Hello,

We survey quarries and power lines, and need a heavy quadcopter frame whose arms fold, with landing gear and a closed battery compartment. We add the motors, propellers, electronics and pack ourselves. We expect to take 200 frames a year.

Opposite motors stand 1620 mm apart and turn propellers of up to 40 inches. Each gives 150 N at peak, and a motor with its mount and propeller weighs 1.3 kg. We take off at about 28 kg, so the bare frame should stay under 7 kg. An arm's tip should rise no more than 5 mm at peak thrust, or our controller won't hold the craft steady.

Folded and standing on its gear, the bare frame must fit a space 1150 mm long, 800 mm wide and 750 mm high. One person sets it up in the field without tools or loose parts, and the motor leads, a bundle of up to 20 mm, stay connected throughout.

The battery is a 12-cell pack, 44 to 50 V, 130 x 200 x 130 mm and 7 kg. We change it without tools. The frame should distribute its current: up to 59 A to each of four speed controllers at full thrust, and 5 A to each of two small outlets.

The payload weighs up to 10 kg and hangs from four M4 bolts on 150 x 200 mm, with 350 mm free between its mounting face and the ground. Our motor mounts clamp onto a 50 mm round. The flight controller has four M3 holes on 45 x 45 mm. The satellite receiver's mast has four M3 holes on 20 x 20 mm and needs open sky; with our radios it weighs 0.5 kg.

We work outdoors, on grass and in dust. The frame should take a level landing at 3 g.

Regards

---

**What the arms must carry**

Thrust decides most of this frame. With tips at radius 810, 150 N bends the arm's root with about 80 N m. Four motors give 600 N against a weight of 275 N, so peak thrust is a short load, but the controller feels every millimetre of give. A level landing at 3 g puts 28 x 9.81 x 3 / 4 = 206 N under each of four legs. Propellers of 1016 mm on centres 1146 apart leave 130 mm between tips, so the span works.

**Which way to fold**

Arms that pull off leave loose parts and unplugged leads. Arms that swing sideways turn on an upright pin, and thrust then bends the joint across that pin, so its play shows at the tip. Arms that fold upward are opened by thrust, and the latch would carry about 1 kN at peak thrust.

I fold them down, like an umbrella. The pin lies 29.5 below the arm's axis, so thrust presses the joint's faces together above it. At the pin the moment is 150 x 0.4565 = 68 N m. Over the 52 mm up to the contact that is 1.3 kN, which a 6 mm pin in double shear carries at about 42 MPa, even where its end threads hollow it. With the latch's preload and the disc springs' pull it sees about 120, where toughened 420 yields above 600.

The arm folds up to 118 degrees, inward past vertical, and its tip stays above the ground by more than 110 mm. The landing gear then sets the footprint.

**Holding it open, and holding it folded**

A threaded collar over the joint would need several turns and could be left half done. I use an over-centre lever instead. It reaches 76 mm to a link of 59 mm, and lands 7.4 degrees past the point where the three pins line up. The link is an M5 threaded rod, turned in place to set the preload and to take up wear.

I aim for 750 N when shut. At 67 mm from the fold pin that resists 110 N pushing down at the tip, about seven times the weight of arm and drive. Lifting the lever should take about 20 N, to be tested.

A folded arm leans inward and wants to swing back: 1.3 kg x 9.81 x 0.188 m = 2.4 N m, and the tube adds 0.1. The hinge therefore has a friction washer on each side, squeezed by two nested disc springs. With 1,020 N and a friction of 0.3 at 4.4 mm effective radius, the two faces give 2.7 N m. That is only 8% over the 2.5, on an assumed friction, so the hold isn't shown yet. One screw sets the drag from outside, but the springs are at their rated load: if an arm slips in a test, it needs stronger ones.

Leads run inside the arm through a passage 24 mm wide and 29 high, and bend at the hinge without unplugging.

**Body, box and gear**

Two plates 3 mm thick stand 58 apart and hold four root mounts on the diagonals. A single thick plate would take the root moment in bending; two take it as a push and a pull of 1.5 kN. Four thin walls close the sides. They are bonded only into the bottom plate, so the top comes off for service.

The battery box hangs below on six square posts, which also carry the tray. A pack on top would be simpler to reach, but would sit where the receiver needs open sky. The front posts leave 180 mm between them. The socket in the roof leaves 146 mm under it, and 217 mm between itself and the back wall, so the pack slides in and sits behind its plug. Four hinges and two toggle latches hold the door.

The legs splay by 20 degrees to a 660 mm track. Held only at the top, each would be a free lever some 590 mm long. A bracket ties it to the tray, and the bending at the bracket is then 29 N m, or 31 MPa in a 30 x 1.5 tube.

The receiver and radios get a deck 40 mm above the top plate, clear of the cover.

**Materials and making**

Body plates, tray and tubes are carbon-epoxy. In phenolic laminate of the same sizes, the arm's tubes alone would let its tip rise 7.5 mm. Aluminium tubes would cure that too, but weigh about 0.6 kg more over arms and stubs, which takes the frame past 7 kg. Carbon conducts and blocks radio, so deck, walls, door and the power board's guard are phenolic. Plates are routed and tubes sawn, under extraction. Carbon parts are then washed and their cut edges sealed with lacquer, because their dust conducts.

Sockets, hinge sleeves and brackets are 6061, milled and anodised. At 800 of each a year they could be cast, but bores, pin holes and meeting faces would still need machining. The lever is 7075, hard anodised. Hinge pins are 420 stainless, toughened and ground. The cover is ABS, vacuum formed, because one open tool is enough for 200 a year.

Every tube sits in a slit socket drawn shut by screws. Arm tubes stop on a shoulder, and spring pins set their angle and keep them in.

**Power**

Full thrust takes 4 x 59 + 2 x 5 = 246 A. One anti-spark socket, rated 180 A and 300 A for a short time, feeds the board through two 4 AWG leads. Four XT90 outlets are to serve the speed controllers, and two fused XT30 outlets to give 5 A each; none is in the model yet. An XT90 takes 90 A for a short time. An XT60 takes 60, hardly more than the 59 it would see, and one that burns out would drop the craft. The motors' feed has no fuse, because a blown one would drop the craft. How the pack itself is protected against a short must be asked of the buyer.

The board lies between carbon plates and under the hatch. A 2 mm phenolic guard stands 8 mm above it, and its windows leave no gap for a finger beside outlets and leads. Dust still gets in, so the board is lacquered on both sides once its outlets and leads are soldered.

**Assembly and service**

The bottom plate takes leg sockets, posts, battery socket, board and guard, then the root mounts with their stubs. The battery leads are soldered to the board first, drawn through the guard as it goes on, and then soldered to the socket. Shrink sleeves cover the joints there, because they are live and stand close to carbon. The box is built on the bench and screwed up from above. Walls and top plate follow, then the gear. Its ring pins set the legs' angle before anything is clamped. Each hinge is built on the bench and pushed onto its stub. Cover and deck go on last.

**Check against the brief**

- Span and propellers: met, 1620 mm and 130 mm between tips. The motor mount must set its axis over the tube's end, and hold the propeller clear of the shut lever, whose top is 48 mm above the arm's axis.
- Tip rise of 5 mm: met by a sum, at about 3 mm. With phenolic at 7 GPa, the free 386 mm of arm tube would give 6.1 mm and the short free length of stub another 1.4, so 7.5 mm. Carbon-epoxy tubes with at least 50 GPa lengthwise give 7.5 x 7 / 50 = 1.05 mm. I estimate 0.6 for the aluminium sleeves, 0.2 for the hinge and 1.1 for root mounts and plates, which the arms load at 45 degrees to the weave. That makes 2.95 mm, and 4.85 if all three estimates should double. Strength isn't the trouble: the stub sees 30 MPa, of some 400 that carbon-epoxy takes. To be measured.
- Mass under 7 kg: not shown yet. The sum is about 6.8 kg, with little to spare. The parts make 6.7, and the board's leads, copper and outlets about 0.1. With pack, payload, drives and radios that makes 29.5 kg at take-off, over the 28, so a lighter load, or 29.5 kg, must be put to the buyer. The frame is to be weighed once the board's copper is worked out.
- Folded space: met, 1020 x 703 x 682 mm over foam and deck screws, within 1150 x 800 x 750. The levers rise above the deck for a moment while an arm moves.
- Set-up by one person without tools: met in layout, and no part comes off. Raising an arm takes about 20 N at its tip.
- Leads of 20 mm: they fit the passage, 24 x 29 mm clear. Folding draws out about 55 mm of slack, which must slip back unpinched as the arm closes. To be tested.
- Pack: met for size, and no step needs a tool. But the pack leaves only 33 mm above it and 25 beside it to reach the rear strap, so changing it by hand is to be tested. If a hand can't reach, the tray's rear slots must move forward.
- Current: missed until the power board is laid out. The model has it bare, with holes for the battery leads and the motors' outlets, but none yet for the two small outlets. Copper for 246 A, the outlets' soldering and the fuses, which must fit into the 8 mm under the guard, have to be worked out before the frame is released for flight. The connectors' ratings cover short bursts only: 246 A is past the socket's steady 180 A, and 59 A past an outlet's steady 40 A. How long full thrust lasts must be asked of the buyer, and heating tested for that time.
- Payload: the bolt pattern fits and the tray is 408 mm up, so 350 is met. The payload's top must clear the battery straps and screw heads under the tray. Standing still, pack and payload make the 2 mm tray sag about 1.5 mm as a simple strip, where phenolic would sag 11, and peak thrust doubles that, before a stiff payload helps. To be tested. A wide, deep payload also limits how far the arms fold.
- Controller, mast and motor mounts: met, with M3 holes on 45 x 45 and 20 x 20 mm and a 50 mm tube. The carbon plates shadow radios on the deck from below, so their link to the ground is to be tested.
- Landing at 3 g: the stress is low against the same 400 MPa. At 29.5 kg the legs see 33, and the skids, which the foam loads 253 mm beyond the legs, 217 N x 0.253 m = 55 N m, or 89. Each foot may spread about 3 mm, and the tray may sag by some 4, where phenolic would give 20 and 30. To be drop tested.
- Outdoors: to be tested. Metals are protected, but nothing is sealed. In the wet, carbon eats at bare aluminium, so sockets with scratched anodising must be watched. The hinge bores stand open when folded, so dust gets in and rain must be kept off. A cover for the open hinge, and a film between carbon and sockets, are still to be designed.

One more weak spot is the fold's end stop. I estimate that it yields at about 200 N pushed inward at the tip, so nobody should lean on a folded arm. This stays open: a longer heel on the moving sleeve must be worked out before release.

design.py (build123d, millimetres) builds the pieces and their assembly, and ends with product, the parts list, where each made piece names the folder of its shop programs. Its other words: bodies: what moves as one, the first standing still; joins: how the copies of a body hold; joints: a tree, each at 0 in the pose drawn; stops: copies that meet at the end of a range; loops: pins that close a linkage; followers: pushed along until they touch; cables: drawn only; order: each copy with the way it comes from, and how far; show: about six seconds of the product at work; carries: the load of its use; yearly: how many are made in a year; spec: the ratings, loads, sizes and flows of such a product; drives: what moves each axis; tools: tool points with their payload. Part 1 of 2:

FILE: design.py
"""Umbrella-folding quadcopter frame, mm wheelbase, without motor mounts."""

import math

from build123d import *


YEARLY = 200
WHEELBASE = 1620
THRUST_N, BATTERY_KG, PAYLOAD_KG = 150, 7, 10  # peak thrust at each arm's tip, the buyer's pack and payload
LAMINATE, STIFF_LAMINATE = "phenolic laminate", "carbon fibre laminate"  # the stiff one has an epoxy matrix, and at least 50 GPa along a tube's length and a plate's weave
ALLOY, LEVER_ALLOY, PIN_STEEL = "aluminium 6061-T6", "aluminium 7075-T6", "stainless steel 420"

# Screws: pitch, tap drill, clearance hole
PITCH = {2.5: 0.45, 3: 0.5, 4: 0.7, 5: 0.8}
CORE = {2.5: 2.05, 3: 2.5, 4: 3.3, 5: 4.2}
CLEAR = {2.5: 2.9, 3: 3.4, 4: 4.5}
RUN_OUT = 3  # pitches of drilled hole under a blind thread
LEAD_IN, EDGE_BREAK = 0.5, 0.3

# Tubes
ARM_D, ARM_WALL = 50, 1.5  # takes a 50 mm clamp-on motor mount
LEG_D, LEG_WALL, LEG_L = 30, 1.5, 564
SKID_D, SKID_WALL, SKID_L = 25, 1.5, 800
FOAM_D, FOAM_BORE, FOAM_L, FOAM_END = 43, 23, 290, 510
TUBE_PLAY = 0.1

# Body
BOTTOM_Z, PLATE_T, BODY_GAP = 573, 3, 58
FLOOR_Z = BOTTOM_Z + PLATE_T
ROOF_Z = FLOOR_Z + BODY_GAP
TOP_Z = ROOF_Z + PLATE_T
ARM_Z = FLOOR_Z + BODY_GAP / 2
BODY_HALF, LOBE_R, LOBE_HALF, LOBE_CORNER = 163, 238, 35, 5
HATCH_HALF, HATCH_CUT, HATCH_CORNER = 70, 28, 8
WALL_AT, WALL_L, WALL_T = 158, 228, 1.5
TAB_W, TAB_PLAY, TAB_RELIEF = 20, 0.2, 2.6  # the play in the slots takes the epoxy that bonds a wall to the bottom plate
TAB_LEAD, SLOT_LEAD = 1, 0.4
WALL_TABS = (-70, 70)
POST_D = 6
WALL_POSTS = [(148, 0), (0, 148), (-148, 0), (0, -148)]
COVER_POSTS = [(x, y) for x in (-92, 92) for y in (-35, 35)]
BODY_POSTS = WALL_POSTS + COVER_POSTS
POST_THREAD = 9

# Cover and deck
COVER_HALF, COVER_CUT, COVER_SHOULDER, COVER_H = 86, 32, 21, 33
COVER_CROWN, COVER_DRAFT = 43, 3
COVER_FLANGE, COVER_EDGE = 11, 3
COVER_SHEET, COVER_FLANGE_T, COVER_T = 2, 1.8, 1.7  # the sheet thins as it is drawn
DECK_W, DECK_D, DECK_T, DECK_CORNER, DECK_POST_L = 250, 170, 2, 10, 40
DECK_POSTS = [(x, y) for x in (-114, 114) for y in (-73, 73)]
DECK_Z = TOP_Z + DECK_POST_L

# Mounts and cable ways for the buyer's avionics
CONTROLLER_HOLES = [(x, 32 + y) for x in (-22.5, 22.5) for y in (-22.5, 22.5)]  # 45 mm flight controller pattern, under the hatch
MAST_HOLES = [(x, y) for x in (-10, 10) for y in (-10, 10)]  # foot of a satellite receiver's mast
DECK_SLOTS, DECK_SLOT = [(x, y) for x in (-65, 65) for y in (-30, 30)], (22, 4)  # straps for radios
DECK_LEAD, PAYLOAD_LEAD = (0, 116), (40, 138)  # grommets in the top plate behind the cover, and in the bottom plate behind the box
GROMMET_HOLE, GROMMET_BORE, GROMMET_D, GROMMET_BARB, GROMMET_LIP = 20, 15, 25, 21.6, 2

# Slit sockets of root mounts and hinge sleeves
SLEEVE_R = 27
FLAT = SLEEVE_R + 0.2  # what is left of a rib between its lugs
RIB_BLEND, LUG_BLEND, LUG_CORNER = 7, 3.3, 3
KEEL_HALF, KEEL_Z, KEEL_L = 6.5, 36, 24
PINCH_Z, PINCH_AT, PINCH_SEAT, PINCH_SPOT = 31.5, (6, 18), 5.5, 6.2
SLIT_W, SLIT_SAW, SLIT_BREAK = 1.5, 50, 2
SOCKET_DEPTH, SLEEVE_SLIT = 56, 28
# A tube stops on its socket's shoulder, and spring pins near its end clock it and keep it in
KEY_D, KEY_L, KEY_WALL, KEY_HOLE, KEY_AT = 3, 6, 0.6, 3.1, 6
SLEEVE_KEY = SOCKET_DEPTH - KEY_AT
SLEEVE_HOLES = (13, SLEEVE_KEY)  # a sight hole, and the hole of the pin
WINDOW_AT, WINDOW_L, WINDOW_W, WINDOW_Z = 30.5, 21, 4, 10

# Root mount: x = 0 on the outer face of its block
ROOT_R, BLOCK_L, BLOCK_W, COLLAR_L, COLLAR_SLIT = 235, 46, 60, 32, 14
ROOT_SCREWS = [(x, y) for x in (-39, -23, -7) for y in (-25, 25)]
ROOT_THREAD = 9
BLOCK_WINDOW, BLOCK_WINDOW_X, ROOT_SHOULDER = (28, 34, 5), -19, 2
ROOT_SEAT = ROOT_SHOULDER - BLOCK_L
ROOT_KEY = ROOT_SEAT + KEY_AT
RECESS_DEPTH, RECESS_RIM, RECESS_BAND, RECESS_BAY, RECESS_CORNER = 2.5, 3, 30, 7, 2

# Hinge: x = 0 on the faces that meet, z = 0 on the arm's axis
FACE_R = 362
FIXED_L, MOVING_L, FRONT_WALL, CHAMBER_D = 80, 62, 8, 46
CHAMBER_FLOOR, CHAMBER_CORNER = -13, 12  # the fixed sleeve's chamber has a flat floor, which leaves a bridge for the heel to land on
FOLD_PIN = Vector(-8.5, 0, -29.5)
LEVER_PIN = Vector(-9.5, 0, 36)
BARREL = Vector(7.5, 0, 37.5)
PIN_D, FOLD_PIN_D, BARREL_D, PIN_PLAY, PIN_THREAD, FOLD_THREAD = 5, 6, 9, 0.04, 7, 9
MOUTH_HALF, MOUTH_TOP, MOUTH_DEPTH = 14.5, 19, 21
EAR_HALF, EAR_L, KNUCKLE_R = 20, 18, 6.5
LUG_HALF, LUG_R, LUG_L, LUG_SLOPE = 7.9, 6, 24, 60
FORK_R, FORK_L, FORK_GAP = 7.5, 25, 6
FORK_LAND = 6.5  # from the barrel's axis to the flat on which the lever lands
SPIGOT_PLAY, SPIGOT_WALL, SPIGOT_L, SPIGOT_LEAD = 0.2, 2, 9, 1.5
SPIGOT_HALF, SPIGOT_TOP = MOUTH_HALF - SPIGOT_PLAY, MOUTH_TOP - SPIGOT_PLAY
CHEEK_L, CHEEK_Z, TONGUE_L = KNUCKLE_R - FOLD_PIN.X, -14, 10
HEEL_ROOT, HEEL_TIP, HEEL_SLOPE, HEEL_Z = 8, 17, -25, -47
PASSAGE_FLOOR, PASSAGE_CORNER = -21, 5
# The fold is a friction hinge. A washer is bonded into each side of the tongue, which slides between the ears with FORK_PLAY. From outside,
# the fold pin's screw then draws the ears onto the washers, against two nested DIN 2093 A 12.5 springs (1320 N at 0.23), until the tip drags
# with 6 N: 2.7 N m. That takes about 1020 N on the washers (friction 0.3, dry) and 240 N to close the ears, and the screw takes up all
# tolerances. An arm with a drive of 1.3 kg stays folded (2.4 N m), and loses most of its fall to the drag if it is let go
FRICTION_BORE, FRICTION_D, FRICTION_T, FRICTION_SEAT, FORK_PLAY = 6.1, 11, 1, 11.1, 0.08
FRICTION_FLOOR = MOUTH_HALF - FORK_PLAY / 2 - FRICTION_T
DISC_BORE, DISC_D, DISC_T, DISC_FREE, DISC_PAIR = 6.2, 12.5, 0.7, 1, 1.5
SHIM_D, SHIM_T, DRAW_ROOM = 13, 0.5, 0.6  # the pin ends DRAW_ROOM inside the ear, so that its screw can draw
FOLD_PIN_END = EAR_HALF + SHIM_T + DISC_PAIR
FOLD_PIN_L = FOLD_PIN_END + EAR_HALF - DRAW_ROOM
STUB_L = FACE_R - FIXED_L + SOCKET_DEPTH - (ROOT_R + ROOT_SEAT)
ARM_START = MOVING_L - SOCKET_DEPTH
ARM_L = WHEELBASE / 2 - FACE_R - ARM_START
FOLD_MOST = 118  # the heel meets the fixed sleeve
ARMS = {"front left": (-135, 107), "front right": (-45, 117), "rear right": (45, 116), "rear left": (135, 117)}  # bearing, fold
SPRING_SIDES = (-1, 1, -1, 1)  # each fold pin's springs look toward the nearer skid

# Lever: x = 0 on its pivot, x through the link's pin
LEVER_REACH, LEVER_TAIL, LEVER_TIP = 76, -9, 101
LEVER_UNDER, LEVER_T, LEVER_FLANGE, LEVER_CHEEK = 8.7, 3, 4, 0.5
LEVER_TOP = LEVER_UNDER + LEVER_T
HEAD_HALF, HEAD_END, HANDLE_HALF, CHANNEL_HALF, CHANNEL_END = 13, 19, 10, 8, 67
LEVER_EAR_R, LINK_EAR_R, LEVER_CORNER, LEVER_BEVEL = 6, 6.5, 4, 1.5
# The link is a threaded rod. It screws into the barrel, and its other end bottoms in a plain hole of the link pin, where two screws lock it
LINK_D, LINK_ROD_L, LINK_SLOT = 5, 65, 6.2
LINK_HOLE, LINK_SEAT, LOCK_SCREW_L = 5.1, 2.5, 8

# Battery box, tray and door
TRAY_Z, TRAY_T, TRAY_W, TRAY_D, TRAY_CORNER = 408, 2, 342, 252, 20
BOX_Z = TRAY_Z + TRAY_T
BOX_H = BOTTOM_Z - BOX_Z
BOX_HALF, BOX_DEEP = 101.5, 123
BOX_MID = BOX_Z + BOX_H / 2
# Six square posts hang the tray. The walls are screwed to them, and so are the door's hinges and keepers
BOX_POST_W, BOX_POST_Y, BOX_POST_THREAD = 10, 115, 11
BOX_POST_X = BOX_HALF - WALL_T - BOX_POST_W / 2
BOX_POSTS = [(side * BOX_POST_X, y) for side in (-1, 1) for y in (-BOX_POST_Y, 0, BOX_POST_Y)]
BACK_FACE = BOX_POST_Y + BOX_POST_W / 2 + WALL_T
PAYLOAD_HOLES = [(x, y) for x in (-75, 75) for y in (-100, 100)]  # four M4 bolts on 150 x 200 carry the payload close to the posts
STRAP_SLOTS, STRAP_SLOT = [(x, y) for x in (-75, 75) for y in (-50, 50)], (28, 4)  # for the buyer's 25 mm battery straps
DOOR_T, DOOR_HALF, DOOR_BOTTOM, DOOR_TOP, DOOR_CORNER = 2, 100.7, BOX_Z + 1, BOTTOM_Z - 3, 1.5
DOOR_FACE = -BOX_DEEP - DOOR_T
HINGE_PITCH, LATCH_PITCH = 33, 62
HINGE_Z = [BOX_MID + HINGE_PITCH * (k - 1.5) for k in range(4)]
HINGE_H, HINGE_T, HINGE_R, HINGE_PIN, HINGE_OFF, DOOR_LEAF = 8, 1, 1.9, 1.6, 1.5, 7.5
DOOR_AXIS = (-BOX_HALF - HINGE_OFF, DOOR_FACE - HINGE_OFF)
BOX_LEAF = -BOX_POST_Y - DOOR_AXIS[1]
DOOR_OPEN = 120
LATCH_Z = (BOX_MID - LATCH_PITCH / 2, BOX_MID + LATCH_PITCH / 2)
LATCH_T, LATCH_W, LATCH_TAIL, LATCH_PIVOT, LATCH_NOSE, LATCH_RIVET = 0.8, 12, -22, 5, 3.8, 2
LATCH_SCREWS, LATCH_OPEN = (-8, -16), 120
BAIL_W, BAIL_WIRE, BAIL_PIVOT, BAIL_END, BAIL_Z = 20, 1.8, -5, 9.6, 4.5
KEEPER_T, KEEPER_W, KEEPER_LIP, KEEPER_PITCH = 1.5, 12, 2.2, 6
KEEPER_SCREW = -BOX_POST_Y - DOOR_FACE
KEEPER_Z = [z + side * KEEPER_PITCH / 2 for z in LATCH_Z for side in (-1, 1)]
SIDE_SCREW_Z, BACK_SCREW_Z = (HINGE_Z[0], HINGE_Z[-1]), (KEEPER_Z[0], KEEPER_Z[-1])
# Each latch is slid in its slots until its bail draws with 100 N. That springs the two front posts 0.45 toward each other, short of
# the door's edge, and the lever then needs 4 N to lift; posts and keepers are drawn unsprung
LATCH_SETTING = 1.6
KEEPER_FACE = BAIL_END - BAIL_WIRE / 2
LATCH_X = BOX_HALF + KEEPER_T - KEEPER_FACE

# Landing gear
TRACK, SPLAY, LEG_Y = 660, 20, 57
SKID_Z = FOAM_D / 2
TEE_R, TEE_TOP, TEE_SLEEVE_R, TEE_HALF, TEE_WEB, TEE_BLEND, TEE_DRAIN = 17, 45, 14.5, 26.5, 4, 3.5, 26
TEE_HUB, TEE_DRAIN_Z, TEE_SCREW_Y, TEE_SCREWS, TEE_SAW_Z = 16.5, 6, -22.5, (20, 30, 40), 12
RING_PIN_D, RING_PIN_Z, RING_PIN_L, RING_PIN_HOLE, RING_EYE, RING_D, RING_WIRE = 3, 29, 39, 3.1, 1.8, 6.5, 0.8
LEG_HOLE = 3.8  # lets the pin's ball pass without fraying the tube
FOOT_R, FOOT_L, FOOT_BASE, FOOT_WIDE, FOOT_LONG, FOOT_CORNER = 17, 38, 12, 17.5, 28, 5
FOOT_EAR_T, FOOT_KEEL_Z, FOOT_KEEL_L, FOOT_PINCH_Z, FOOT_BLEND, FOOT_SLIT, FOOT_DRAIN = 7, 26, 12, 21.5, 5, 8, 26
FOOT_SCREWS = [(x, y) for x in (-9, 9) for y in (-23, 23)]
BRACKET_H, BRACKET_R, BRACKET_HALF, BRACKET_GAP, BRACKET_EAR, BRACKET_BLEND = 9, 19.5, 27, 1.5, 5.5, 2.5
BRACKET_SCREW_Y, BRACKET_TAB_W, TRAY_SCREW_X = 23, 16, 163
BRACKET_Z = TRAY_Z - BRACKET_H / 2

# Power distribution
PACK_VOLTS, MOTOR_AMPS, AUX_AMPS = 50, 59, 5  # a motor's current at peak thrust from a spent pack; what an auxiliary outlet gives
BOARD_W, BOARD_D, BOARD_T, BOARD_CORNER, BOARD_Y, BOARD_LIFT, BOARD_HOLE = 94, 60, 1.6, 4, -36, 10, 3.2
BOARD_SCREWS = [(x, y) for x in (-42, 42) for y in (-25, 25)]
POLE_X, PAD_HOLE = 10, 7
BATTERY_PADS = [(-POLE_X, 0), (POLE_X, 0)]
OUTLET_X, OUTLET_Y, OUTLET_PITCH, OUTLET_HOLE = 26, 11, 10.9, 6  # XT90 board sockets
GUARD_T, GUARD_LIFT = 2, 8
GUARD_Z = FLOOR_Z + BOARD_LIFT + BOARD_T + GUARD_LIFT
OUTLET_WINDOW, AUX_WINDOW, AUX_Y = (23, 12), (30, 8), 20  # one for each XT90, and one for both XT30
LEAD_SLOT, LEAD_SLOT_Y = (17, 12), -2  # the battery leads lean forward
MOTOR_PADS = [[(sx * (OUTLET_X + OUTLET_PITCH), y), (sx * OUTLET_X, y)] for sx in (-1, 1) for y in (-OUTLET_Y, OUTLET_Y)]
PLUG_Y, PLUG_W, PLUG_D, PLUG_DEPTH, PLUG_FLANGE, PLUG_SCREW_X = -108, 44, 22, 20, 3, 28  # QS10 panel socket
CONTACT_D, CONTACT_SUNK, SHROUD_D, PLUG_CUP_Z, LEAD_D, LEAD_BOW = 10, 8, 15, 12, 10, 36  # 4 AWG silicone leads


def sin(angle):
    return math.sin(math.radians(angle))


def cos(angle):
    return math.cos(math.radians(angle))


def tan(angle):
    return math.tan(math.radians(angle))


def rise(v):
    """Slope of a vector in an arm's upright plane."""
    return math.degrees(math.atan2(v.Z, v.X))


def leg_x(z):
    return TRACK / 2 - (z - SKID_Z) * tan(SPLAY)


LEG_SPAN = (BOTTOM_Z - SKID_Z) / cos(SPLAY)
FOOT_SEAT = LEG_SPAN - TEE_SLEEVE_R - LEG_L
BRACKET_TAB = TRAY_SCREW_X - leg_x(BRACKET_Z)

# The latch is a toggle: its lever lands on the fork OVER_CENTRE degrees after the three pins have come into line, and must spring
# by a further 0.18 to open. The link is turned, in place, until the shut lever has no play, and then a quarter turn more: it pushes
# with 750 N when shut and 1400 N on centre, and the lever's tip needs 20 N to lift. Lever and link are drawn unloaded
OVER_CENTRE = math.degrees(math.asin((LEVER_UNDER - FORK_LAND) / (BARREL - LEVER_PIN).length))
LEVER_SHUT = rise(BARREL - LEVER_PIN) - OVER_CENTRE
LINK_L = (LEVER_PIN + Vector(cos(LEVER_SHUT), 0, sin(LEVER_SHUT)) * LEVER_REACH - BARREL).length


def toggle(fold):
    """The barrel, the link's pin and the lever's slope with an arm folded so far."""
    barrel = FOLD_PIN + (BARREL - FOLD_PIN).rotate(Axis.Y, fold)
    span = barrel - LEVER_PIN
    slope = rise(span) + math.degrees(math.acos((LEVER_REACH**2 + span.length**2 - LINK_L**2) / (2 * LEVER_REACH * span.length)))
    return barrel, LEVER_PIN + Vector(cos(slope), 0, sin(slope)) * LEVER_REACH, slope


def heel(reach):
    """A point of the tongue's heel, which lies against the underside of the fixed sleeve at full fold."""
    spot = FOLD_PIN + Vector(-reach, 0, -FLAT - FOLD_PIN.Z).rotate(Axis.Y, -FOLD_MOST)
    return spot.X, spot.Z


UP = (Align.CENTER, Align.CENTER, Align.MIN)
DOWN = (Align.CENTER, Align.CENTER, Align.MAX)


# ---------------------------------------------------------------- shared sketches and features


def outline(*corners):
    """A polygon; a third number rounds its corner."""
    with BuildSketch() as face:
        Polygon(*[c[:2] for c in corners], align=None)
        for x, y, radius in (c for c in corners if len(c) > 2):
            fillet(face.vertices().sort_by_distance((x, y, 0))[0], radius)
    return face.sketch


def ear(centre, radius, slopes, levels):
    """Left foot, tip and right foot of an ear round a pin, whose straight flanks run out at two levels."""
    way = math.copysign(1, centre.Z - levels[0])
    left, right = (lambda up, s=s, side=side: centre.X + side * (radius / sin(s) - up / tan(s)) for s, side in zip(slopes, (-1, 1)))
    tip = radius * sum(1 / sin(s) for s in slopes) / sum(1 / tan(s) for s in slopes)
    feet = [(flank(way * (level - centre.Z)), level) for flank, level in zip((left, right), levels)]
    return feet[0], (left(tip), centre.Z + way * tip, radius), feet[1]


def ribbed_ring(radius, blend, *ribs):
    """A sleeve's section with upright ribs (half width, height), blended into it."""
    with BuildSketch() as face:
        Circle(radius)
        for half, height in ribs:
            with Locations((0, height / 2)):
                Rectangle(2 * half, abs(height))
        fillet([v for v in face.vertices() if abs(math.hypot(v.X, v.Y) - radius) < 1e-3 and abs(v.Y) > 1], blend)
    return face.sketch


def arch(half, top, bottom, corner=0):
    with BuildSketch() as face:
        with BuildLine():
            Polyline((-half, top - half), (-half, bottom), (half, bottom), (half, top - half))
            ThreePointArc((half, top - half), (0, top), (-half, top - half))
        make_face()
        if corner:
            fillet(face.vertices().group_by(Axis.Y)[0], corner)
    return face.sketch


def octagon(half, cut, *radius):
    quarter = [(half, half - cut), (half - cut, half)]
    return outline(*[(x * cos(a) - y * sin(a), x * sin(a) + y * cos(a), *radius) for a in (0, 90, 180, 270) for x, y in quarter])


def along_x(sketch, start, end, mode=Mode.ADD):
    extrude(Plane.YZ.offset(start) * sketch, end - start, dir=(1, 0, 0), mode=mode)


def along_y(sketch, start, end, mode=Mode.ADD):
    extrude(Plane.XZ.offset(-start) * sketch, end - start, dir=(0, 1, 0), mode=mode)


def along_z(sketch, start, end, mode=Mode.ADD):
    extrude(Plane.XY.offset(start) * sketch, end - start, dir=(0, 0, 1), mode=mode)


def bore(places, out, d, depth, lead=0):
    """Holes from faces that look toward 'out', with a chamfer of 'lead'."""
    with Locations(*[Plane(p, z_dir=out) for p in places]):
        Cylinder(d / 2, depth, align=DOWN, mode=Mode.SUBTRACT)
        if lead:
            Cone(d / 2, d / 2 + lead, lead, align=DOWN, mode=Mode.SUBTRACT)


def tapped(places, out, size, depth):
    bore(places, out, size, depth)
    bore(places, out, CORE[size], depth + RUN_OUT * PITCH[size])


def saw_cut(start, end):
    """What the slitting saw sweeps between two centres."""
    with BuildSketch() as face:
        SlotCenterPoint(((start[0] + end[0]) / 2, (start[1] + end[1]) / 2), end, SLIT_SAW)
    return face.sketch


def slit_path(mouth, inward, length, tube_d):
    z = -(tube_d / 2 - SLIT_BREAK + SLIT_SAW / 2)
    return (mouth - inward * SLIT_SAW / 2, z), (mouth + inward * length, z)


def pinch(mouth, inward, slit, tube_d=ARM_D, screws=PINCH_AT, z=PINCH_Z):
    """Slits a socket along its keel; M3 screws from -y draw it shut."""
    along_y(saw_cut(*slit_path(mouth, inward, slit, tube_d)), -SLIT_W / 2, SLIT_W / 2, Mode.SUBTRACT)
    for d, start, depth in ((PINCH_SPOT, -PINCH_SEAT, 2 * KEEL_HALF), (CLEAR[3], 0, KEEL_HALF), (3, 2 * KEEL_HALF, 2 * KEEL_HALF)):
        bore([(mouth + inward * s, start, -z) for s in screws], (0, 1, 0), d, depth)


def keel(mouth, inward, flat, length=KEEL_L, z=KEEL_Z):
    """Corners of a pinch lug seen from the side, from the mouth inward."""
    return [(mouth, -z, LUG_CORNER), (mouth + inward * length, -z, LUG_CORNER), (mouth + inward * length, -flat, LUG_BLEND)]


def sleeve_windows(mouth, inward):
    with BuildSketch() as face:
        with Locations(*[(mouth + inward * WINDOW_AT, z) for z in (-WINDOW_Z, WINDOW_Z)]):
            SlotOverall(WINDOW_L, WINDOW_W)
    return face.sketch


def sleeve_socket(mouth, inward):
    """The end of a hinge sleeve that takes a tube."""
    bore([(mouth, 0, 0)], (-inward, 0, 0), ARM_D + TUBE_PLAY, SOCKET_DEPTH, LEAD_IN)
    along_y(sleeve_windows(mouth, inward), -SLEEVE_R - 1, SLEEVE_R + 1, Mode.SUBTRACT)
    bore([(mouth + inward * s, SLEEVE_R + 1, 0) for s in SLEEVE_HOLES], (0, 1, 0), KEY_D, 2 * SLEEVE_R + 2)
    pinch(mouth, inward, SLEEVE_SLIT)


def tube(d, wall, length):
    with BuildPart() as part:
        with BuildSketch():
            Circle(d / 2)
            Circle(d / 2 - wall, mode=Mode.SUBTRACT)
        extrude(amount=length)
    return part.part


def turned(x, y, angle):
    return x * cos(angle) - y * sin(angle), x * sin(angle) + y * cos(angle)


# ---------------------------------------------------------------- plates

KEEL_RIB, LUG_RIB = (KEEL_HALF, -KEEL_Z), (LUG_HALF, LEVER_PIN.Z + LUG_R + 1)
EAR_RIB, FORK_RIB, TONGUE_RIB = (EAR_HALF, -KEEL_Z), (LUG_HALF, BARREL.Z + FORK_R + 1), (SPIGOT_HALF, -KEEL_Z - 1)
ROOT_HOLES = [turned(ROOT_R + x, y, bearing) for bearing, _ in ARMS.values() for x, y in ROOT_SCREWS]
LEGS = [(side, y) for side in (-1, 1) for y in (-LEG_Y, LEG_Y)]
FOOT_HOLES = [(side * leg_x(BOTTOM_Z) + x, at + y) for side, at in LEGS for x, y in FOOT_SCREWS]
TRAY_HOLES = [(side * TRAY_SCREW_X, y) for side, y in LEGS]
BOARD_HOLES = [(x, BOARD_Y + y) for x, y in BOARD_SCREWS]
PLUG_SCREWS = (-PLUG_SCREW_X, PLUG_SCREW_X)
PLUG_HOLES = [(x, PLUG_Y) for x in PLUG_SCREWS]
WALL_SLOTS = [(*turned(x, -WALL_AT, a), a) for a in (0, 90, 180, 270) for x in WALL_TABS]
SIDE_SCREWS = [(y, z) for y in (0, BOX_POST_Y) for z in SIDE_SCREW_Z]
BACK_SCREWS = [(x, z) for x in (-BOX_POST_X, BOX_POST_X) for z in BACK_SCREW_Z]


def holes(size, places):
    with Locations(*places):
        Circle(CLEAR[size] / 2, mode=Mode.SUBTRACT)


def tab_slots():
    """The corners of a tab run into the slot's round ends."""
    width = WALL_T + TAB_PLAY
    with Locations(*[Location((x, y, 0), angle) for x, y, angle in WALL_SLOTS]):
        SlotCenterToCenter(TAB_W + TAB_PLAY - math.sqrt(width**2 - WALL_T**2), width, mode=Mode.SUBTRACT)


def slot_rims(face):
    return [edge for wire in face.inner_wires() if min(tuple(wire.bounding_box().size)[:2]) < 2 * WALL_T for edge in wire.edges()]


def grommet_hole(place):
    with Locations(place):
        Circle(GROMMET_HOLE / 2, mode=Mode.SUBTRACT)


def body_outline():
    """A square with a lobe over each root mount."""
    root = BODY_HALF * math.sqrt(2) - LOBE_HALF
    lobe = [(root, -LOBE_HALF), (LOBE_R, -LOBE_HALF), (LOBE_R, LOBE_HALF), (root, LOBE_HALF)]
    return outline(*[(*turned(x, y, bearing), LOBE_CORNER) for bearing, _ in ARMS.values() for x, y in lobe])


def make_top_plate():
    with BuildPart() as plate:
        with BuildSketch():
            add(body_outline())
            add(octagon(HATCH_HALF, HATCH_CUT, HATCH_CORNER), mode=Mode.SUBTRACT)
            holes(4, ROOT_HOLES)
            holes(3, BODY_POSTS + DECK_POSTS)
            tab_slots()
            grommet_hole(DECK_LEAD)
        extrude(amount=PLATE_T)
        chamfer(slot_rims(plate.faces().sort_by(Axis.Z)[0]), SLOT_LEAD)
    return plate.part


def make_bottom_plate():
    with BuildPart() as plate:
        with BuildSketch():
            add(body_outline())
            holes(4, ROOT_HOLES + FOOT_HOLES + BOX_POSTS)
            holes(3, BODY_POSTS + BOARD_HOLES + PLUG_HOLES + CONTROLLER_HOLES)
            tab_slots()
            with Locations((0, PLUG_Y)):
                RectangleRounded(PLUG_W + 1, PLUG_D + 1, 3, mode=Mode.SUBTRACT)
            grommet_hole(PAYLOAD_LEAD)
        extrude(amount=PLATE_T)
        chamfer(slot_rims(plate.faces().sort_by(Axis.Z)[-1]), SLOT_LEAD)
    return plate.part


def make_deck():
    with BuildPart() as deck:
        with BuildSketch():
            RectangleRounded(DECK_W, DECK_D, DECK_CORNER)
            holes(3, DECK_POSTS + MAST_HOLES)
            with Locations(*DECK_SLOTS):
                SlotOverall(*DECK_SLOT, mode=Mode.SUBTRACT)
        extrude(amount=DECK_T)
    return deck.part


def make_tray():
    with BuildPart() as tray:
        with BuildSketch():
            RectangleRounded(TRAY_W, TRAY_D, TRAY_CORNER)
            holes(4, TRAY_HOLES + BOX_POSTS + PAYLOAD_HOLES)
            with Locations(*STRAP_SLOTS):
                SlotOverall(*STRAP_SLOT, rotation=90, mode=Mode.SUBTRACT)
        extrude(amount=TRAY_T)
    return tray.part


def make_body_wall():
    """Stands between the plates on tabs, with a relief beside each tab."""
    with BuildPart() as panel:
        with BuildSketch() as face:
            Rectangle(WALL_L, BODY_GAP - TAB_PLAY, align=(Align.CENTER, Align.MIN))
            with Locations(*[(x, BODY_GAP / 2) for x in WALL_TABS]):
                Rectangle(TAB_W, BODY_GAP + 2 * PLATE_T)
            corners = face.vertices().group_by(Axis.Y)
            chamfer(corners[0] + corners[-1], TAB_LEAD)
            with Locations(*[(x + side * (TAB_W + TAB_RELIEF) / 2, y) for x in WALL_TABS for side in (-1, 1) for y in (0, BODY_GAP - TAB_PLAY)]):
                Circle(TAB_RELIEF / 2, mode=Mode.SUBTRACT)
        extrude(amount=WALL_T)
    return panel.part


def box_wall(half, screws):
    """A panel that is screwed to the posts, just clear of tray and bottom plate."""
    with BuildPart() as panel:
        with BuildSketch():
            Rectangle(2 * half, BOX_H - 2 * TAB_PLAY)
            holes(2.5, [(along, z - BOX_MID) for along, z in screws])
        extrude(amount=WALL_T)
    return panel.part


def make_hinge_wall():
    return box_wall(BOX_DEEP, SIDE_SCREWS + [(-BOX_POST_Y, z) for z in HINGE_Z])


def make_latch_wall():
    return box_wall(BOX_DEEP, SIDE_SCREWS + [(-BOX_POST_Y, z) for z in KEEPER_Z])


def make_back_wall():
    return box_wall(BOX_HALF - WALL_T - TAB_PLAY, BACK_SCREWS)


def make_door():
    with BuildPart() as door:
        with BuildSketch():
            with Locations((0, (DOOR_TOP - DOOR_BOTTOM) / 2)):
                RectangleRounded(2 * DOOR_HALF, DOOR_TOP - DOOR_BOTTOM, DOOR_CORNER)
            holes(2.5, [(DOOR_AXIS[0] + DOOR_LEAF, z - DOOR_BOTTOM) for z in HINGE_Z])
            with Locations(*[(LATCH_X + x, z - DOOR_BOTTOM) for z in LATCH_Z for x in LATCH_SCREWS]):
                SlotCenterToCenter(LATCH_SETTING, CLEAR[2.5], mode=Mode.SUBTRACT)
        extrude(amount=DOOR_T)
    return door.part


# ---------------------------------------------------------------- cover and posts


def cover_dome(inset, base):
    """Eight walls and a hipped roof, so far inside the cover's skin."""
    slope = (COVER_H - COVER_SHOULDER) / (COVER_HALF - COVER_CROWN)
    shoulder = COVER_HALF - COVER_SHOULDER * tan(COVER_DRAFT)
    levels = [(base, COVER_HALF - base * tan(COVER_DRAFT) - inset), (COVER_SHOULDER - inset * (1 - slope), shoulder - inset), (COVER_H - inset, COVER_CROWN - inset * slope / 2)]
    with BuildPart() as dome:
        loft([Plane.XY.offset(z) * octagon(half, half * COVER_CUT / COVER_HALF) for z, half in levels], ruled=True)
        fillet(dome.edges().filter_by_position(Axis.Z, base + 1, COVER_H), COVER_EDGE - inset)
    return dome.part


def cover_flange():
    half = COVER_HALF + COVER_FLANGE
    return octagon(half, half * COVER_CUT / COVER_HALF, COVER_FLANGE)


def make_cover():
    with BuildPart() as cover:
        along_z(cover_flange(), 0, COVER_FLANGE_T)
        add(cover_dome(0, 0))
        add(cover_dome(COVER_T, -1), mode=Mode.SUBTRACT)
        bore([(x, y, COVER_FLANGE_T) for x, y in COVER_POSTS], (0, 0, 1), CLEAR[3], COVER_FLANGE_T)
    return cover.part


def spindle(d, length, size, thread):
    """A post or pin, tapped at both ends."""
    with BuildPart() as part:
        Cylinder(d / 2, length, align=UP)
        chamfer(part.edges().filter_by(GeomType.CIRCLE), EDGE_BREAK)
        tapped([(0, 0, length)], (0, 0, 1), size, thread)
        tapped([(0, 0, 0)], (0, 0, -1), size, thread)
    return part.part


def make_body_post():
    return spindle(POST_D, BODY_GAP, 3, POST_THREAD)


def make_deck_post():
    return spindle(POST_D, DECK_POST_L, 3, POST_THREAD)


def make_box_post():
    """Either end up. One row of tapped holes suits hinges and side walls, the row across it keepers and back wall."""
    with BuildPart() as post:
        Box(BOX_POST_W, BOX_POST_W, BOX_H, align=UP)
        tapped([(0, 0, BOX_H)], (0, 0, 1), 4, BOX_POST_THREAD)
        tapped([(0, 0, 0)], (0, 0, -1), 4, BOX_POST_THREAD)
        bore([(BOX_POST_W / 2, 0, z - BOX_Z) for z in HINGE_Z], (1, 0, 0), 2.5, BOX_POST_W)
        bore([(0, BOX_POST_W / 2, z - BOX_Z) for z in KEEPER_Z], (0, 1, 0), 2.5, BOX_POST_W)
    return post.part


# ---------------------------------------------------------------- arms


def root_side():
    return outline((-BLOCK_L, BODY_GAP / 2), (-BLOCK_L, -BODY_GAP / 2), *keel(COLLAR_L, -1, BODY_GAP / 2)[::-1], (COLLAR_L, BODY_GAP / 2))


def root_recess():
    """A band along the block's side, with bays between the bosses of the screws."""
    columns = sorted({x for x, _ in ROOT_SCREWS})
    with BuildSketch() as face:
        with Locations((-BLOCK_L / 2, 0)):
            Rectangle(BLOCK_L - 2 * RECESS_RIM, RECESS_BAND)
        with Locations(*[((a + b) / 2, 0) for a, b in zip(columns, columns[1:])]):
            Rectangle(RECESS_BAY, BODY_GAP - 2 * RECESS_RIM)
        fillet(face.vertices(), RECESS_CORNER)
    return face.sketch


def root_window():
    with BuildSketch() as face:
        with Locations((BLOCK_WINDOW_X, 0)):
            RectangleRounded(*BLOCK_WINDOW)
    return face.sketch


def make_root_mount():
    with BuildPart() as mount:
        along_x(ribbed_ring(SLEEVE_R, RIB_BLEND, KEEL_RIB), 0, COLLAR_L)
        along_y(root_side(), -BLOCK_W, BLOCK_W, Mode.INTERSECT)
        with Locations((-BLOCK_L / 2, 0, 0)):
            Box(BLOCK_L, BLOCK_W, BODY_GAP)
        bore([(COLLAR_L, 0, 0)], (1, 0, 0), ARM_D + TUBE_PLAY, COLLAR_L - ROOT_SEAT, LEAD_IN)
        bore([(COLLAR_L, 0, 0)], (1, 0, 0), CHAMBER_D, COLLAR_L + BLOCK_L)
        bore([(ROOT_KEY, 0, BODY_GAP / 2)], (0, 0, 1), KEY_D, BODY_GAP / 2)
        along_z(root_window(), -BODY_GAP, BODY_GAP, Mode.SUBTRACT)
        for side in (-1, 1):
            along_y(root_recess(), side * BLOCK_W / 2, side * (BLOCK_W / 2 - RECESS_DEPTH), Mode.SUBTRACT)
            tapped([(x, y, side * BODY_GAP / 2) for x, y in ROOT_SCREWS], (0, 0, side), 4, ROOT_THREAD)
        pinch(COLLAR_L, -1, COLLAR_SLIT)
    return mount.part


def fixed_side():
    rear, tip, front = ear(LEVER_PIN, LUG_R, (LUG_SLOPE, 90), (FLAT, FLAT))
    ears = [(-EAR_L, -FLAT), (-EAR_L, -KEEL_Z, LUG_CORNER), (0, -KEEL_Z, KNUCKLE_R)]
    return outline((-FIXED_L, FLAT), *keel(-FIXED_L, 1, FLAT), *ears, (0, FLAT), (*front, LUG_BLEND), tip, (*rear, LUG_BLEND))


def fixed_mouth(lead=0):
    return arch(MOUTH_HALF + lead, MOUTH_TOP + lead, -KEEL_Z - MOUTH_HALF)


def fixed_chamber():
    with BuildSketch() as face:
        Circle(CHAMBER_D / 2)
        split(bisect_by=Plane.XZ.offset(-CHAMBER_FLOOR), keep=Keep.BOTTOM)
        fillet(face.vertices().group_by(Axis.Y)[0], CHAMBER_CORNER)
    return face.sketch


def make_fixed_sleeve():
    with BuildPart() as sleeve:
        along_x(ribbed_ring(SLEEVE_R, RIB_BLEND, KEEL_RIB), -FIXED_L, -LUG_L)
        along_x(ribbed_ring(SLEEVE_R, RIB_BLEND, KEEL_RIB, LUG_RIB), -LUG_L, -EAR_L)
        along_x(ribbed_ring(SLEEVE_R, RIB_BLEND, EAR_RIB, LUG_RIB), -EAR_L, 0)
        along_y(fixed_side(), -BLOCK_W, BLOCK_W, Mode.INTERSECT)
        along_x(fixed_chamber(), -FIXED_L, -FRONT_WALL, Mode.SUBTRACT)
        along_x(fixed_mouth(), -MOUTH_DEPTH, 0, Mode.SUBTRACT)
        loft([Plane.YZ.offset(-LEAD_IN) * fixed_mouth(), Plane.YZ * fixed_mouth(LEAD_IN)], ruled=True, mode=Mode.SUBTRACT)
        bore([FOLD_PIN + Vector(0, EAR_HALF, 0)], (0, 1, 0), FOLD_PIN_D, 2 * EAR_HALF)
        bore([LEVER_PIN + Vector(0, EAR_HALF, 0)], (0, 1, 0), PIN_D, 2 * EAR_HALF)
        sleeve_socket(-FIXED_L, 1)
    return sleeve.part


def moving_side():
    _, fork, fork_foot = ear(BARREL, FORK_R, (90, LUG_SLOPE), (FLAT, FLAT))
    cheek, knuckle, _ = ear(FOLD_PIN, KNUCKLE_R, (90, HEEL_SLOPE), (CHEEK_Z, CHEEK_Z))
    tongue = [(*heel(HEEL_ROOT), LUG_BLEND), (*heel(HEEL_TIP), 1), (0, heel(HEEL_TIP)[1], 1), (0, -KEEL_Z + 3, LUG_BLEND), (TONGUE_L - 2, -FLAT, LUG_BLEND)]
    spigot = [(0, MOUTH_TOP), (SPIGOT_LEAD - SPIGOT_L, MOUTH_TOP), (-SPIGOT_L, MOUTH_TOP - SPIGOT_LEAD), (-SPIGOT_L, CHEEK_Z + CHEEK_L - SPIGOT_L, LUG_BLEND)]
    with BuildSketch() as face:
        add(outline((MOVING_L, FLAT), (*fork_foot, LUG_BLEND), fork, *spigot, (*cheek, LUG_CORNER), knuckle, *tongue, *keel(MOVING_L, -1, FLAT)[::-1]))
        with Locations(Location((BARREL.X, BARREL.Z, 0), LEVER_SHUT) * Pos(0, FORK_LAND)):
            Rectangle(2 * FORK_R, FORK_R, align=(Align.CENTER, Align.MIN), mode=Mode.SUBTRACT)
    return face.sketch


def spigot_section():
    return arch(SPIGOT_HALF, SPIGOT_TOP, HEEL_Z)


def spigot_passage():
    return arch(SPIGOT_HALF - SPIGOT_WALL, SPIGOT_TOP - SPIGOT_WALL, PASSAGE_FLOOR, PASSAGE_CORNER)


def make_moving_sleeve():
    with BuildPart() as sleeve:
        along_x(spigot_section(), -CHEEK_L, 0)
        along_x(ribbed_ring(SLEEVE_R, RIB_BLEND, TONGUE_RIB, FORK_RIB), 0, TONGUE_L)
        along_x(ribbed_ring(SLEEVE_R, RIB_BLEND, KEEL_RIB, FORK_RIB), TONGUE_L, FORK_L)
        along_x(ribbed_ring(SLEEVE_R, RIB_BLEND, KEEL_RIB), FORK_L, MOVING_L)
        along_y(moving_side(), -BLOCK_W, BLOCK_W, Mode.INTERSECT)
        along_x(spigot_passage(), -CHEEK_L, ARM_START + 1, Mode.SUBTRACT)
        with Locations((FORK_L / 2, 0, FLAT)):
            Box(FORK_L, FORK_GAP, 3 * FORK_R, align=UP, mode=Mode.SUBTRACT)
        bore([FOLD_PIN + Vector(0, EAR_HALF, 0)], (0, 1, 0), FOLD_PIN_D, 2 * EAR_HALF)
        bore([BARREL + Vector(0, EAR_HALF, 0)], (0, 1, 0), BARREL_D, 2 * EAR_HALF)
        for side in (-1, 1):
            bore([FOLD_PIN + Vector(0, side * MOUTH_HALF, 0)], (0, side, 0), FRICTION_SEAT, MOUTH_HALF - FRICTION_FLOOR)
        sleeve_socket(MOVING_L, -1)
    return sleeve.part


def lever_side():
    tail, pivot, cheek = ear(Vector(), LEVER_EAR_R, (75, 45), (LEVER_UNDER, LEVER_CHEEK))
    rear, eye, front = ear(Vector(LEVER_REACH, 0, 0), LINK_EAR_R, (75, 55), (LEVER_FLANGE, LEVER_UNDER))
    step = [(HEAD_END - 4, LEVER_CHEEK, 1), (HEAD_END, LEVER_FLANGE, LUG_BLEND)]
    return outline((LEVER_TAIL, LEVER_TOP), (LEVER_TAIL, LEVER_UNDER + 1), pivot, (*cheek, LUG_BLEND), *step, (*rear, LUG_BLEND), eye, (*front, LUG_BLEND), (LEVER_TIP, LEVER_UNDER), (LEVER_TIP, LEVER_TOP))


def lever_plan():
    half = [(LEVER_TAIL, HEAD_HALF, LEVER_CORNER), (HEAD_END, HEAD_HALF), (HEAD_END, HANDLE_HALF), (LEVER_TIP, HANDLE_HALF, LEVER_CORNER)]
    return outline(*[(x, -y, *r) for x, y, *r in half], *half[::-1])


def lever_channel():
    """Room under the lever for lug, fork and link; it narrows to a slot between the link pin's ears."""
    half = [(2 * LEVER_TAIL, CHANNEL_HALF), (CHANNEL_END, CHANNEL_HALF, LUG_CORNER), (CHANNEL_END, LINK_SLOT / 2), (LEVER_TIP, LINK_SLOT / 2)]
    return outline(*[(x, -y, *r) for x, y, *r in half], *half[::-1])


def make_lever():
    with BuildPart() as lever:
        along_z(lever_plan(), -2 * LINK_EAR_R, LEVER_TOP)
        chamfer(lever.edges().group_by(Axis.Z)[-1], LEVER_BEVEL)
        along_y(lever_side(), -2 * HEAD_HALF, 2 * HEAD_HALF, Mode.INTERSECT)
        along_z(lever_channel(), -2 * LINK_EAR_R, LEVER_UNDER, Mode.SUBTRACT)
        bore([(0, HEAD_HALF, 0)], (0, 1, 0), PIN_D, 2 * HEAD_HALF)
        bore([(LEVER_REACH, HEAD_HALF, 0)], (0, 1, 0), BARREL_D, 2 * HEAD_HALF)
    return lever.part


def make_fold_pin():
    return spindle(FOLD_PIN_D - PIN_PLAY, FOLD_PIN_L, 4, FOLD_THREAD)


def make_lever_pin():
    return spindle(PIN_D - PIN_PLAY, 2 * HEAD_HALF, 3, PIN_THREAD)


def make_link_pin():
    """Turns in the lever's ears. The link bottoms in its cross hole, and a screw from each end locks it there."""
    with BuildPart() as pin:
        Cylinder((BARREL_D - PIN_PLAY) / 2, 2 * HANDLE_HALF)
        chamfer(pin.edges().filter_by(GeomType.CIRCLE), EDGE_BREAK)
        Hole(3 / 2)
        bore([(BARREL_D, 0, 0)], (1, 0, 0), LINK_HOLE, BARREL_D + LINK_SEAT)
    return pin.part


BARREL_L = 2 * LUG_HALF - 0.4


def make_barrel():
    """Turns in the fork; the link's thread in it sets the latch's preload."""
    with BuildPart() as barrel:
        Cylinder((BARREL_D - PIN_PLAY) / 2, BARREL_L)
        chamfer(barrel.edges().filter_by(GeomType.CIRCLE), LEAD_IN)
        bore([(BARREL_D, 0, 0)], (1, 0, 0), LINK_D, 2 * BARREL_D)
    return barrel.part


def make_arm_stub():
    """Either end inward: the holes for the pins of root mount and sleeve lie square to each other."""
    with BuildPart() as stub:
        add(tube(ARM_D, ARM_WALL, STUB_L))
        bore([(ARM_D, 0, KEY_AT)], (1, 0, 0), KEY_HOLE, 2 * ARM_D)
        bore([(0, ARM_D, STUB_L - KEY_AT)], (0, 1, 0), KEY_HOLE, 2 * ARM_D)
    return stub.part


def make_arm_tube():
    with BuildPart() as arm:
        add(tube(ARM_D, ARM_WALL, ARM_L))
        bore([(0, ARM_D, KEY_AT)], (0, 1, 0), KEY_HOLE, 2 * ARM_D)
    return arm.part


# ---------------------------------------------------------------- landing gear


def make_leg():
    with BuildPart() as leg:
        add(tube(LEG_D, LEG_WALL, LEG_L))
        bore([(LEG_D, 0, RING_PIN_Z - TEE_SLEEVE_R)], (1, 0, 0), LEG_HOLE, 2 * LEG_D)
    return leg.part


def make_skid():
    return tube(SKID_D, SKID_WALL, SKID_L)


def make_foam_sleeve():
    return tube(FOAM_D, (FOAM_D - FOAM_BORE) / 2, FOAM_L)


FOOT_TOP = Plane((0, 0, 0), x_dir=(sin(SPLAY), 0, -cos(SPLAY)), z_dir=(-cos(SPLAY), 0, -sin(SPLAY)))  # lies on the bottom plate; x outward


def foot_base():
    with BuildSketch() as face:
        RectangleRounded(2 * FOOT_LONG, 2 * FOOT_WIDE, FOOT_CORNER)
    return face.sketch


def foot_boss():
    return ribbed_ring(FOOT_R, FOOT_BLEND, (KEEL_HALF, -FOOT_KEEL_Z))


def foot_side():
    return outline((-FOOT_BASE, FOOT_WIDE), (-FOOT_BASE, -FOOT_WIDE), *keel(FOOT_L, -1, FOOT_WIDE, FOOT_KEEL_L, FOOT_KEEL_Z)[::-1], (FOOT_L, FOOT_WIDE))


def make_leg_socket():
    """x runs down the leg; the pinch lug looks outward."""
    with BuildPart() as socket:
        along_x(foot_boss(), FOOT_BASE, FOOT_L)
        along_y(foot_side(), -FOOT_LONG, FOOT_LONG, Mode.INTERSECT)
        along_x(foot_base(), -FOOT_BASE, FOOT_BASE)
        split(bisect_by=FOOT_TOP, keep=Keep.BOTTOM)
        with Locations(FOOT_TOP.offset(-FOOT_EAR_T)):  # the flange is thinned to two ears
            with Locations(*[(0, side * (FOOT_WIDE + FOOT_LONG / 2), 0) for side in (-1, 1)]):
                Box(2 * FOOT_L, FOOT_LONG, FOOT_L, align=DOWN, mode=Mode.SUBTRACT)
        bore([FOOT_TOP.from_local_coords((x, y, 1)) for x, y in FOOT_SCREWS], FOOT_TOP.z_dir, 4, FOOT_EAR_T + 2)
        bore([(FOOT_L, 0, 0)], (1, 0, 0), LEG_D + TUBE_PLAY, FOOT_L - FOOT_SEAT, LEAD_IN)
        bore([(FOOT_L, 0, 0)], (1, 0, 0), FOOT_DRAIN, FOOT_L + FOOT_BASE)
        pinch(FOOT_L, -1, FOOT_SLIT, LEG_D, (FOOT_KEEL_L / 2,), FOOT_PINCH_Z)
    return socket.part


def tee_socket():
    return ribbed_ring(TEE_R, TEE_BLEND, (TEE_WEB, -TEE_HALF))


def tee_nose():
    return ribbed_ring(TEE_SLEEVE_R, TEE_BLEND, (TEE_WEB, TEE_TOP))


def tee_hub():
    """Round under the skid, and as wide as the leg's socket above it."""
    corner = Vector(TEE_R, TEE_SLEEVE_R)
    angle = math.degrees(math.atan2(corner.Y, corner.X) - math.acos(TEE_SLEEVE_R / corner.length))
    x, z = TEE_SLEEVE_R * cos(angle), TEE_SLEEVE_R * sin(angle)
    with BuildSketch() as face:
        with BuildLine():
            Polyline((x, z), (TEE_R, TEE_SLEEVE_R), (TEE_R, TEE_HUB), (-TEE_R, TEE_HUB), (-TEE_R, TEE_SLEEVE_R), (-x, z))
            ThreePointArc((-x, z), (0, -TEE_SLEEVE_R), (x, z))
        make_face()
    return face.sketch


TEE_SLIT = [(-(LEG_D / 2 - 2 * SLIT_BREAK + SLIT_SAW / 2), z) for z in (TEE_TOP + SLIT_SAW / 2, TEE_SAW_Z)]
TEE_SEAT = TEE_SLEEVE_R


def make_tee():
    """z runs up the leg and y along the skid; one slit through both sockets is drawn shut by three screws."""
    with BuildPart() as tee:
        along_z(tee_socket(), TEE_HUB, TEE_TOP)
        with Locations((0, -TEE_R, 0)):
            Box(2 * TEE_R, 2 * TEE_R, 2 * TEE_TOP, align=(Align.CENTER, Align.MAX, Align.MIN), mode=Mode.SUBTRACT)
        along_y(tee_nose(), -TEE_HALF, -TEE_R)
        along_y(tee_hub(), -TEE_R, TEE_R)
        with Locations(Plane.XZ.offset(-TEE_R)):
            Cylinder(TEE_SLEEVE_R, TEE_HALF - TEE_R, align=DOWN)
        bore([(0, 0, TEE_TOP)], (0, 0, 1), LEG_D + TUBE_PLAY, TEE_TOP - TEE_SEAT, LEAD_IN)
        bore([(0, 0, TEE_TOP)], (0, 0, 1), TEE_DRAIN, TEE_TOP - TEE_DRAIN_Z)
        bore([(0, TEE_HALF, 0)], (0, 1, 0), SKID_D + TUBE_PLAY, 2 * TEE_HALF, LEAD_IN)
        along_x(saw_cut(*TEE_SLIT), -SLIT_W / 2, SLIT_W / 2, Mode.SUBTRACT)
        bore([(TEE_R, TEE_SCREW_Y, z) for z in TEE_SCREWS], (1, 0, 0), CLEAR[3], 2 * TEE_R)
        bore([(LEG_D, 0, RING_PIN_Z)], (1, 0, 0), RING_PIN_HOLE, 2 * LEG_D)
    return tee.part


LEG_WAY = Vector(-sin(SPLAY), 0, cos(SPLAY))

def clamp_plan(side):
    """Half a collar with two ears; the inner half has a tab that lies under the tray."""
    ears = BRACKET_GAP / 2 + BRACKET_EAR
    with BuildSketch() as face:
        Circle(BRACKET_R)
        Rectangle(2 * ears, 2 * BRACKET_HALF)
        if side < 0:
            SlotCenterPoint((BRACKET_TAB / 2, 0), (BRACKET_TAB, 0), BRACKET_TAB_W)
        fillet([v for v in face.vertices() if abs(math.hypot(v.X, v.Y) - BRACKET_R) < 1e-3 and abs(v.Y) > 1], BRACKET_BLEND)
        fillet([v for v in face.vertices() if abs(v.Y) > BRACKET_HALF - 0.1], 1)
        split(bisect_by=Plane.YZ.offset(side * BRACKET_GAP / 2), keep=Keep.TOP if side > 0 else Keep.BOTTOM)
    return face.sketch


def make_tray_bracket():
    with BuildPart() as bracket:
        along_z(clamp_plan(-1), -BRACKET_H / 2, BRACKET_H / 2)
        bore([LEG_WAY * LEG_D], LEG_WAY, LEG_D, 2 * LEG_D)
        bore([(0, y, 0) for y in (-BRACKET_SCREW_Y, BRACKET_SCREW_Y)], (1, 0, 0), 3, 2 * BRACKET_EAR)
        bore([(BRACKET_TAB, 0, BRACKET_H)], (0, 0, 1), 4, 2 * BRACKET_H)
    return bracket.part


def make_bracket_cap():
    with BuildPart() as cap:
        along_z(clamp_plan(1), -BRACKET_H / 2, BRACKET_H / 2)
        bore([LEG_WAY * LEG_D], LEG_WAY, LEG_D, 2 * LEG_D)
        bore([(0, y, 0) for y in (-BRACKET_SCREW_Y, BRACKET_SCREW_Y)], (-1, 0, 0), CLEAR[3], 2 * BRACKET_EAR)
    return cap.part


def make_power_board():
    with BuildPart() as board:
        with BuildSketch():
            RectangleRounded(BOARD_W, BOARD_D, BOARD_CORNER)
            with Locations(*BOARD_SCREWS):
                Circle(BOARD_HOLE / 2, mode=Mode.SUBTRACT)
            with Locations(*BATTERY_PADS):
                Circle(PAD_HOLE / 2, mode=Mode.SUBTRACT)
            with Locations(*sum(MOTOR_PADS, [])):
                Circle(OUTLET_HOLE / 2, mode=Mode.SUBTRACT)
        extrude(amount=BOARD_T)
    return board.part


def make_board_guard():
    """Keeps fingers off the board's copper; outlets and battery leads come up through it."""
    with BuildPart() as guard:
        with BuildSketch():
            RectangleRounded(BOARD_W, BOARD_D, BOARD_CORNER)
            holes(3, BOARD_SCREWS)
            with Locations(*[((a + b) / 2, y) for (a, y), (b, _) in MOTOR_PADS]):
                RectangleRounded(*OUTLET_WINDOW, 1, mode=Mode.SUBTRACT)
            with Locations((0, AUX_Y)):
                RectangleRounded(*AUX_WINDOW, 1, mode=Mode.SUBTRACT)
            with Locations(*[(x, y + LEAD_SLOT_Y) for x, y in BATTERY_PADS]):
                SlotOverall(*LEAD_SLOT, rotation=90, mode=Mode.SUBTRACT)
        extrude(amount=GUARD_T)
    return guard.part


# ---------------------------------------------------------------- bought parts

CAP_HEADS = {3: (5.5, 3, 2.5), 4: (7, 4, 3)}  # ISO 4762: diameter, height, key
BUTTON_HEADS = {2.5: (4.7, 1.4, 1.5), 3: (5.7, 1.65, 2), 4: (7.6, 2.2, 2.5)}  # ISO 7380


def make_screw(size, length, heads):
    d, high, key = heads[size]
    with BuildPart() as screw:
        with BuildSketch(Plane.XZ):
            with BuildLine():
                Polyline((0.35 * d, high), (0, high), (0, -length), (0.4 * size, -length), (size / 2, 0.1 * size - length), (size / 2, 0), (d / 2, 0), (d / 2, 0.15 * high))
                if heads is CAP_HEADS:
                    Polyline((d / 2, 0.15 * high), (d / 2, 0.9 * high), (0.45 * d, high), (0.35 * d, high))
                else:
                    RadiusArc((0.35 * d, high), (d / 2, 0.15 * high), d / 2)
            make_face()
        revolve(axis=Axis.Z)
        with BuildSketch(Plane.XY.offset(high)):
            RegularPolygon(key / 2, 6, major_radius=False)
        extrude(amount=-0.6 * high, mode=Mode.SUBTRACT)
    return screw.part


def make_nut(size, flats, high, collar=0):
    with BuildPart() as nut:
        with BuildSketch():
            RegularPolygon(flats / 2, 6, major_radius=False)
        extrude(amount=high)
        if collar:
            Cylinder(0.47 * flats, high + collar, align=UP)
        Hole(size / 2)
    return nut.part


def make_washer(bore_d, d, thick):
    return tube(d, (d - bore_d) / 2, thick)


def make_friction_washer():
    with BuildPart() as washer:
        add(make_washer(FRICTION_BORE, FRICTION_D, FRICTION_T))
        chamfer(washer.edges().filter_by(GeomType.CIRCLE).group_by(SortBy.RADIUS)[-1], 0.15)
    return washer.part


def make_disc_spring():
    """Unloaded; its outer edge stands on z = 0."""
    with BuildPart() as disc:
        with BuildSketch(Plane.XZ):
            Polygon((DISC_D / 2, 0), (DISC_D / 2, DISC_T), (DISC_BORE / 2, DISC_FREE), (DISC_BORE / 2, DISC_FREE - DISC_T), align=None)
            fillet(vertices(), 0.08)
        revolve(axis=Axis.Z)
    return disc.part


def make_link():
    with BuildPart() as link:
        Cylinder(LINK_D / 2, LINK_ROD_L, align=DOWN)
        chamfer(link.edges().sort_by(Axis.Z)[0], LEAD_IN)
    return link.part


def make_key_pin():
    with BuildPart() as pin:
        Cylinder(KEY_D / 2, KEY_L, align=DOWN)
        chamfer(pin.edges().filter_by(GeomType.CIRCLE), KEY_WALL / 2)
        Hole(KEY_D / 2 - KEY_WALL)
        with Locations((KEY_D / 2, 0, 0)):
            Box(KEY_D, 0.4, KEY_L, align=DOWN, mode=Mode.SUBTRACT)
    return pin.part


def make_grommet():
    """Is pushed, cone first, into a plate whose upper face is z = 0."""
    with BuildPart() as grommet:
        Cylinder(GROMMET_D / 2, GROMMET_LIP, align=UP)
        fillet(grommet.edges().sort_by(Axis.Z)[-1], GROMMET_LIP / 2)
        Cylinder(GROMMET_HOLE / 2, PLATE_T, align=DOWN)
        with Locations((0, 0, -PLATE_T)):
            Cone(GROMMET_HOLE / 2 - LEAD_IN, GROMMET_BARB / 2, 1.5 * GROMMET_LIP, align=DOWN)
        Hole(GROMMET_BORE / 2)
    return grommet.part


def make_ring_pin():
    """A sprung ball near the tip keeps it in."""
    with BuildPart() as pin:
        Cylinder(RING_PIN_D / 2, RING_PIN_L, align=DOWN)
        chamfer(pin.edges().sort_by(Axis.Z)[0], LEAD_IN)
        Cylinder(2.2, 0.6, align=UP)
        Cylinder(1.1, RING_EYE + 1.2, align=UP)
        bore([(RING_PIN_D, 0, RING_EYE)], (1, 0, 0), 1.2, 2 * RING_PIN_D)
        with Locations((RING_PIN_D / 2 - 0.3, 0, -2 * TEE_R - 0.7)):
            Sphere(0.7)
    return pin.part


def make_pin_ring():
    with BuildPart() as ring:
        with Locations((0, 0, RING_EYE + (RING_D - RING_WIRE) / 2)):
            Torus((RING_D - RING_WIRE) / 2, RING_WIRE / 2, rotation=(90, 0, 0))
    return ring.part


def hinge_leaf(screw_at, knuckles, side):
    """A leaf along +x that lies on the given side of its knuckles."""
    with BuildPart() as leaf:
        with BuildSketch(Plane.XZ.offset(-side * HINGE_OFF)):
            add(outline((HINGE_R + 0.2, -HINGE_H / 2), (screw_at + 4, -HINGE_H / 2, 2), (screw_at + 4, HINGE_H / 2, 2), (HINGE_R + 0.2, HINGE_H / 2)))
            holes(2.5, [(screw_at, 0)])
        extrude(amount=side * HINGE_T)
        for z, high in knuckles:
            with Locations((0, 0, z)):
                Cylinder(HINGE_R, high)
            with Locations((HINGE_R, side * (HINGE_OFF - HINGE_T / 2), z)):
                Box(HINGE_R, HINGE_T, high)
        if len(knuckles) > 1:
            Cylinder(HINGE_PIN / 2, HINGE_H)
        else:
            Hole(HINGE_PIN / 2 + 0.03)
    return leaf.part


def make_door_leaf():
    return hinge_leaf(DOOR_LEAF, [(0, HINGE_H / 2 - 0.1)], 1)


def make_box_leaf():
    return hinge_leaf(BOX_LEAF, [(z, HINGE_H / 4) for z in (-3 * HINGE_H / 8, 3 * HINGE_H / 8)], -1)


LATCH_BOSS, LATCH_WING, BAIL_REST_W = 3.2, 5, 3.5
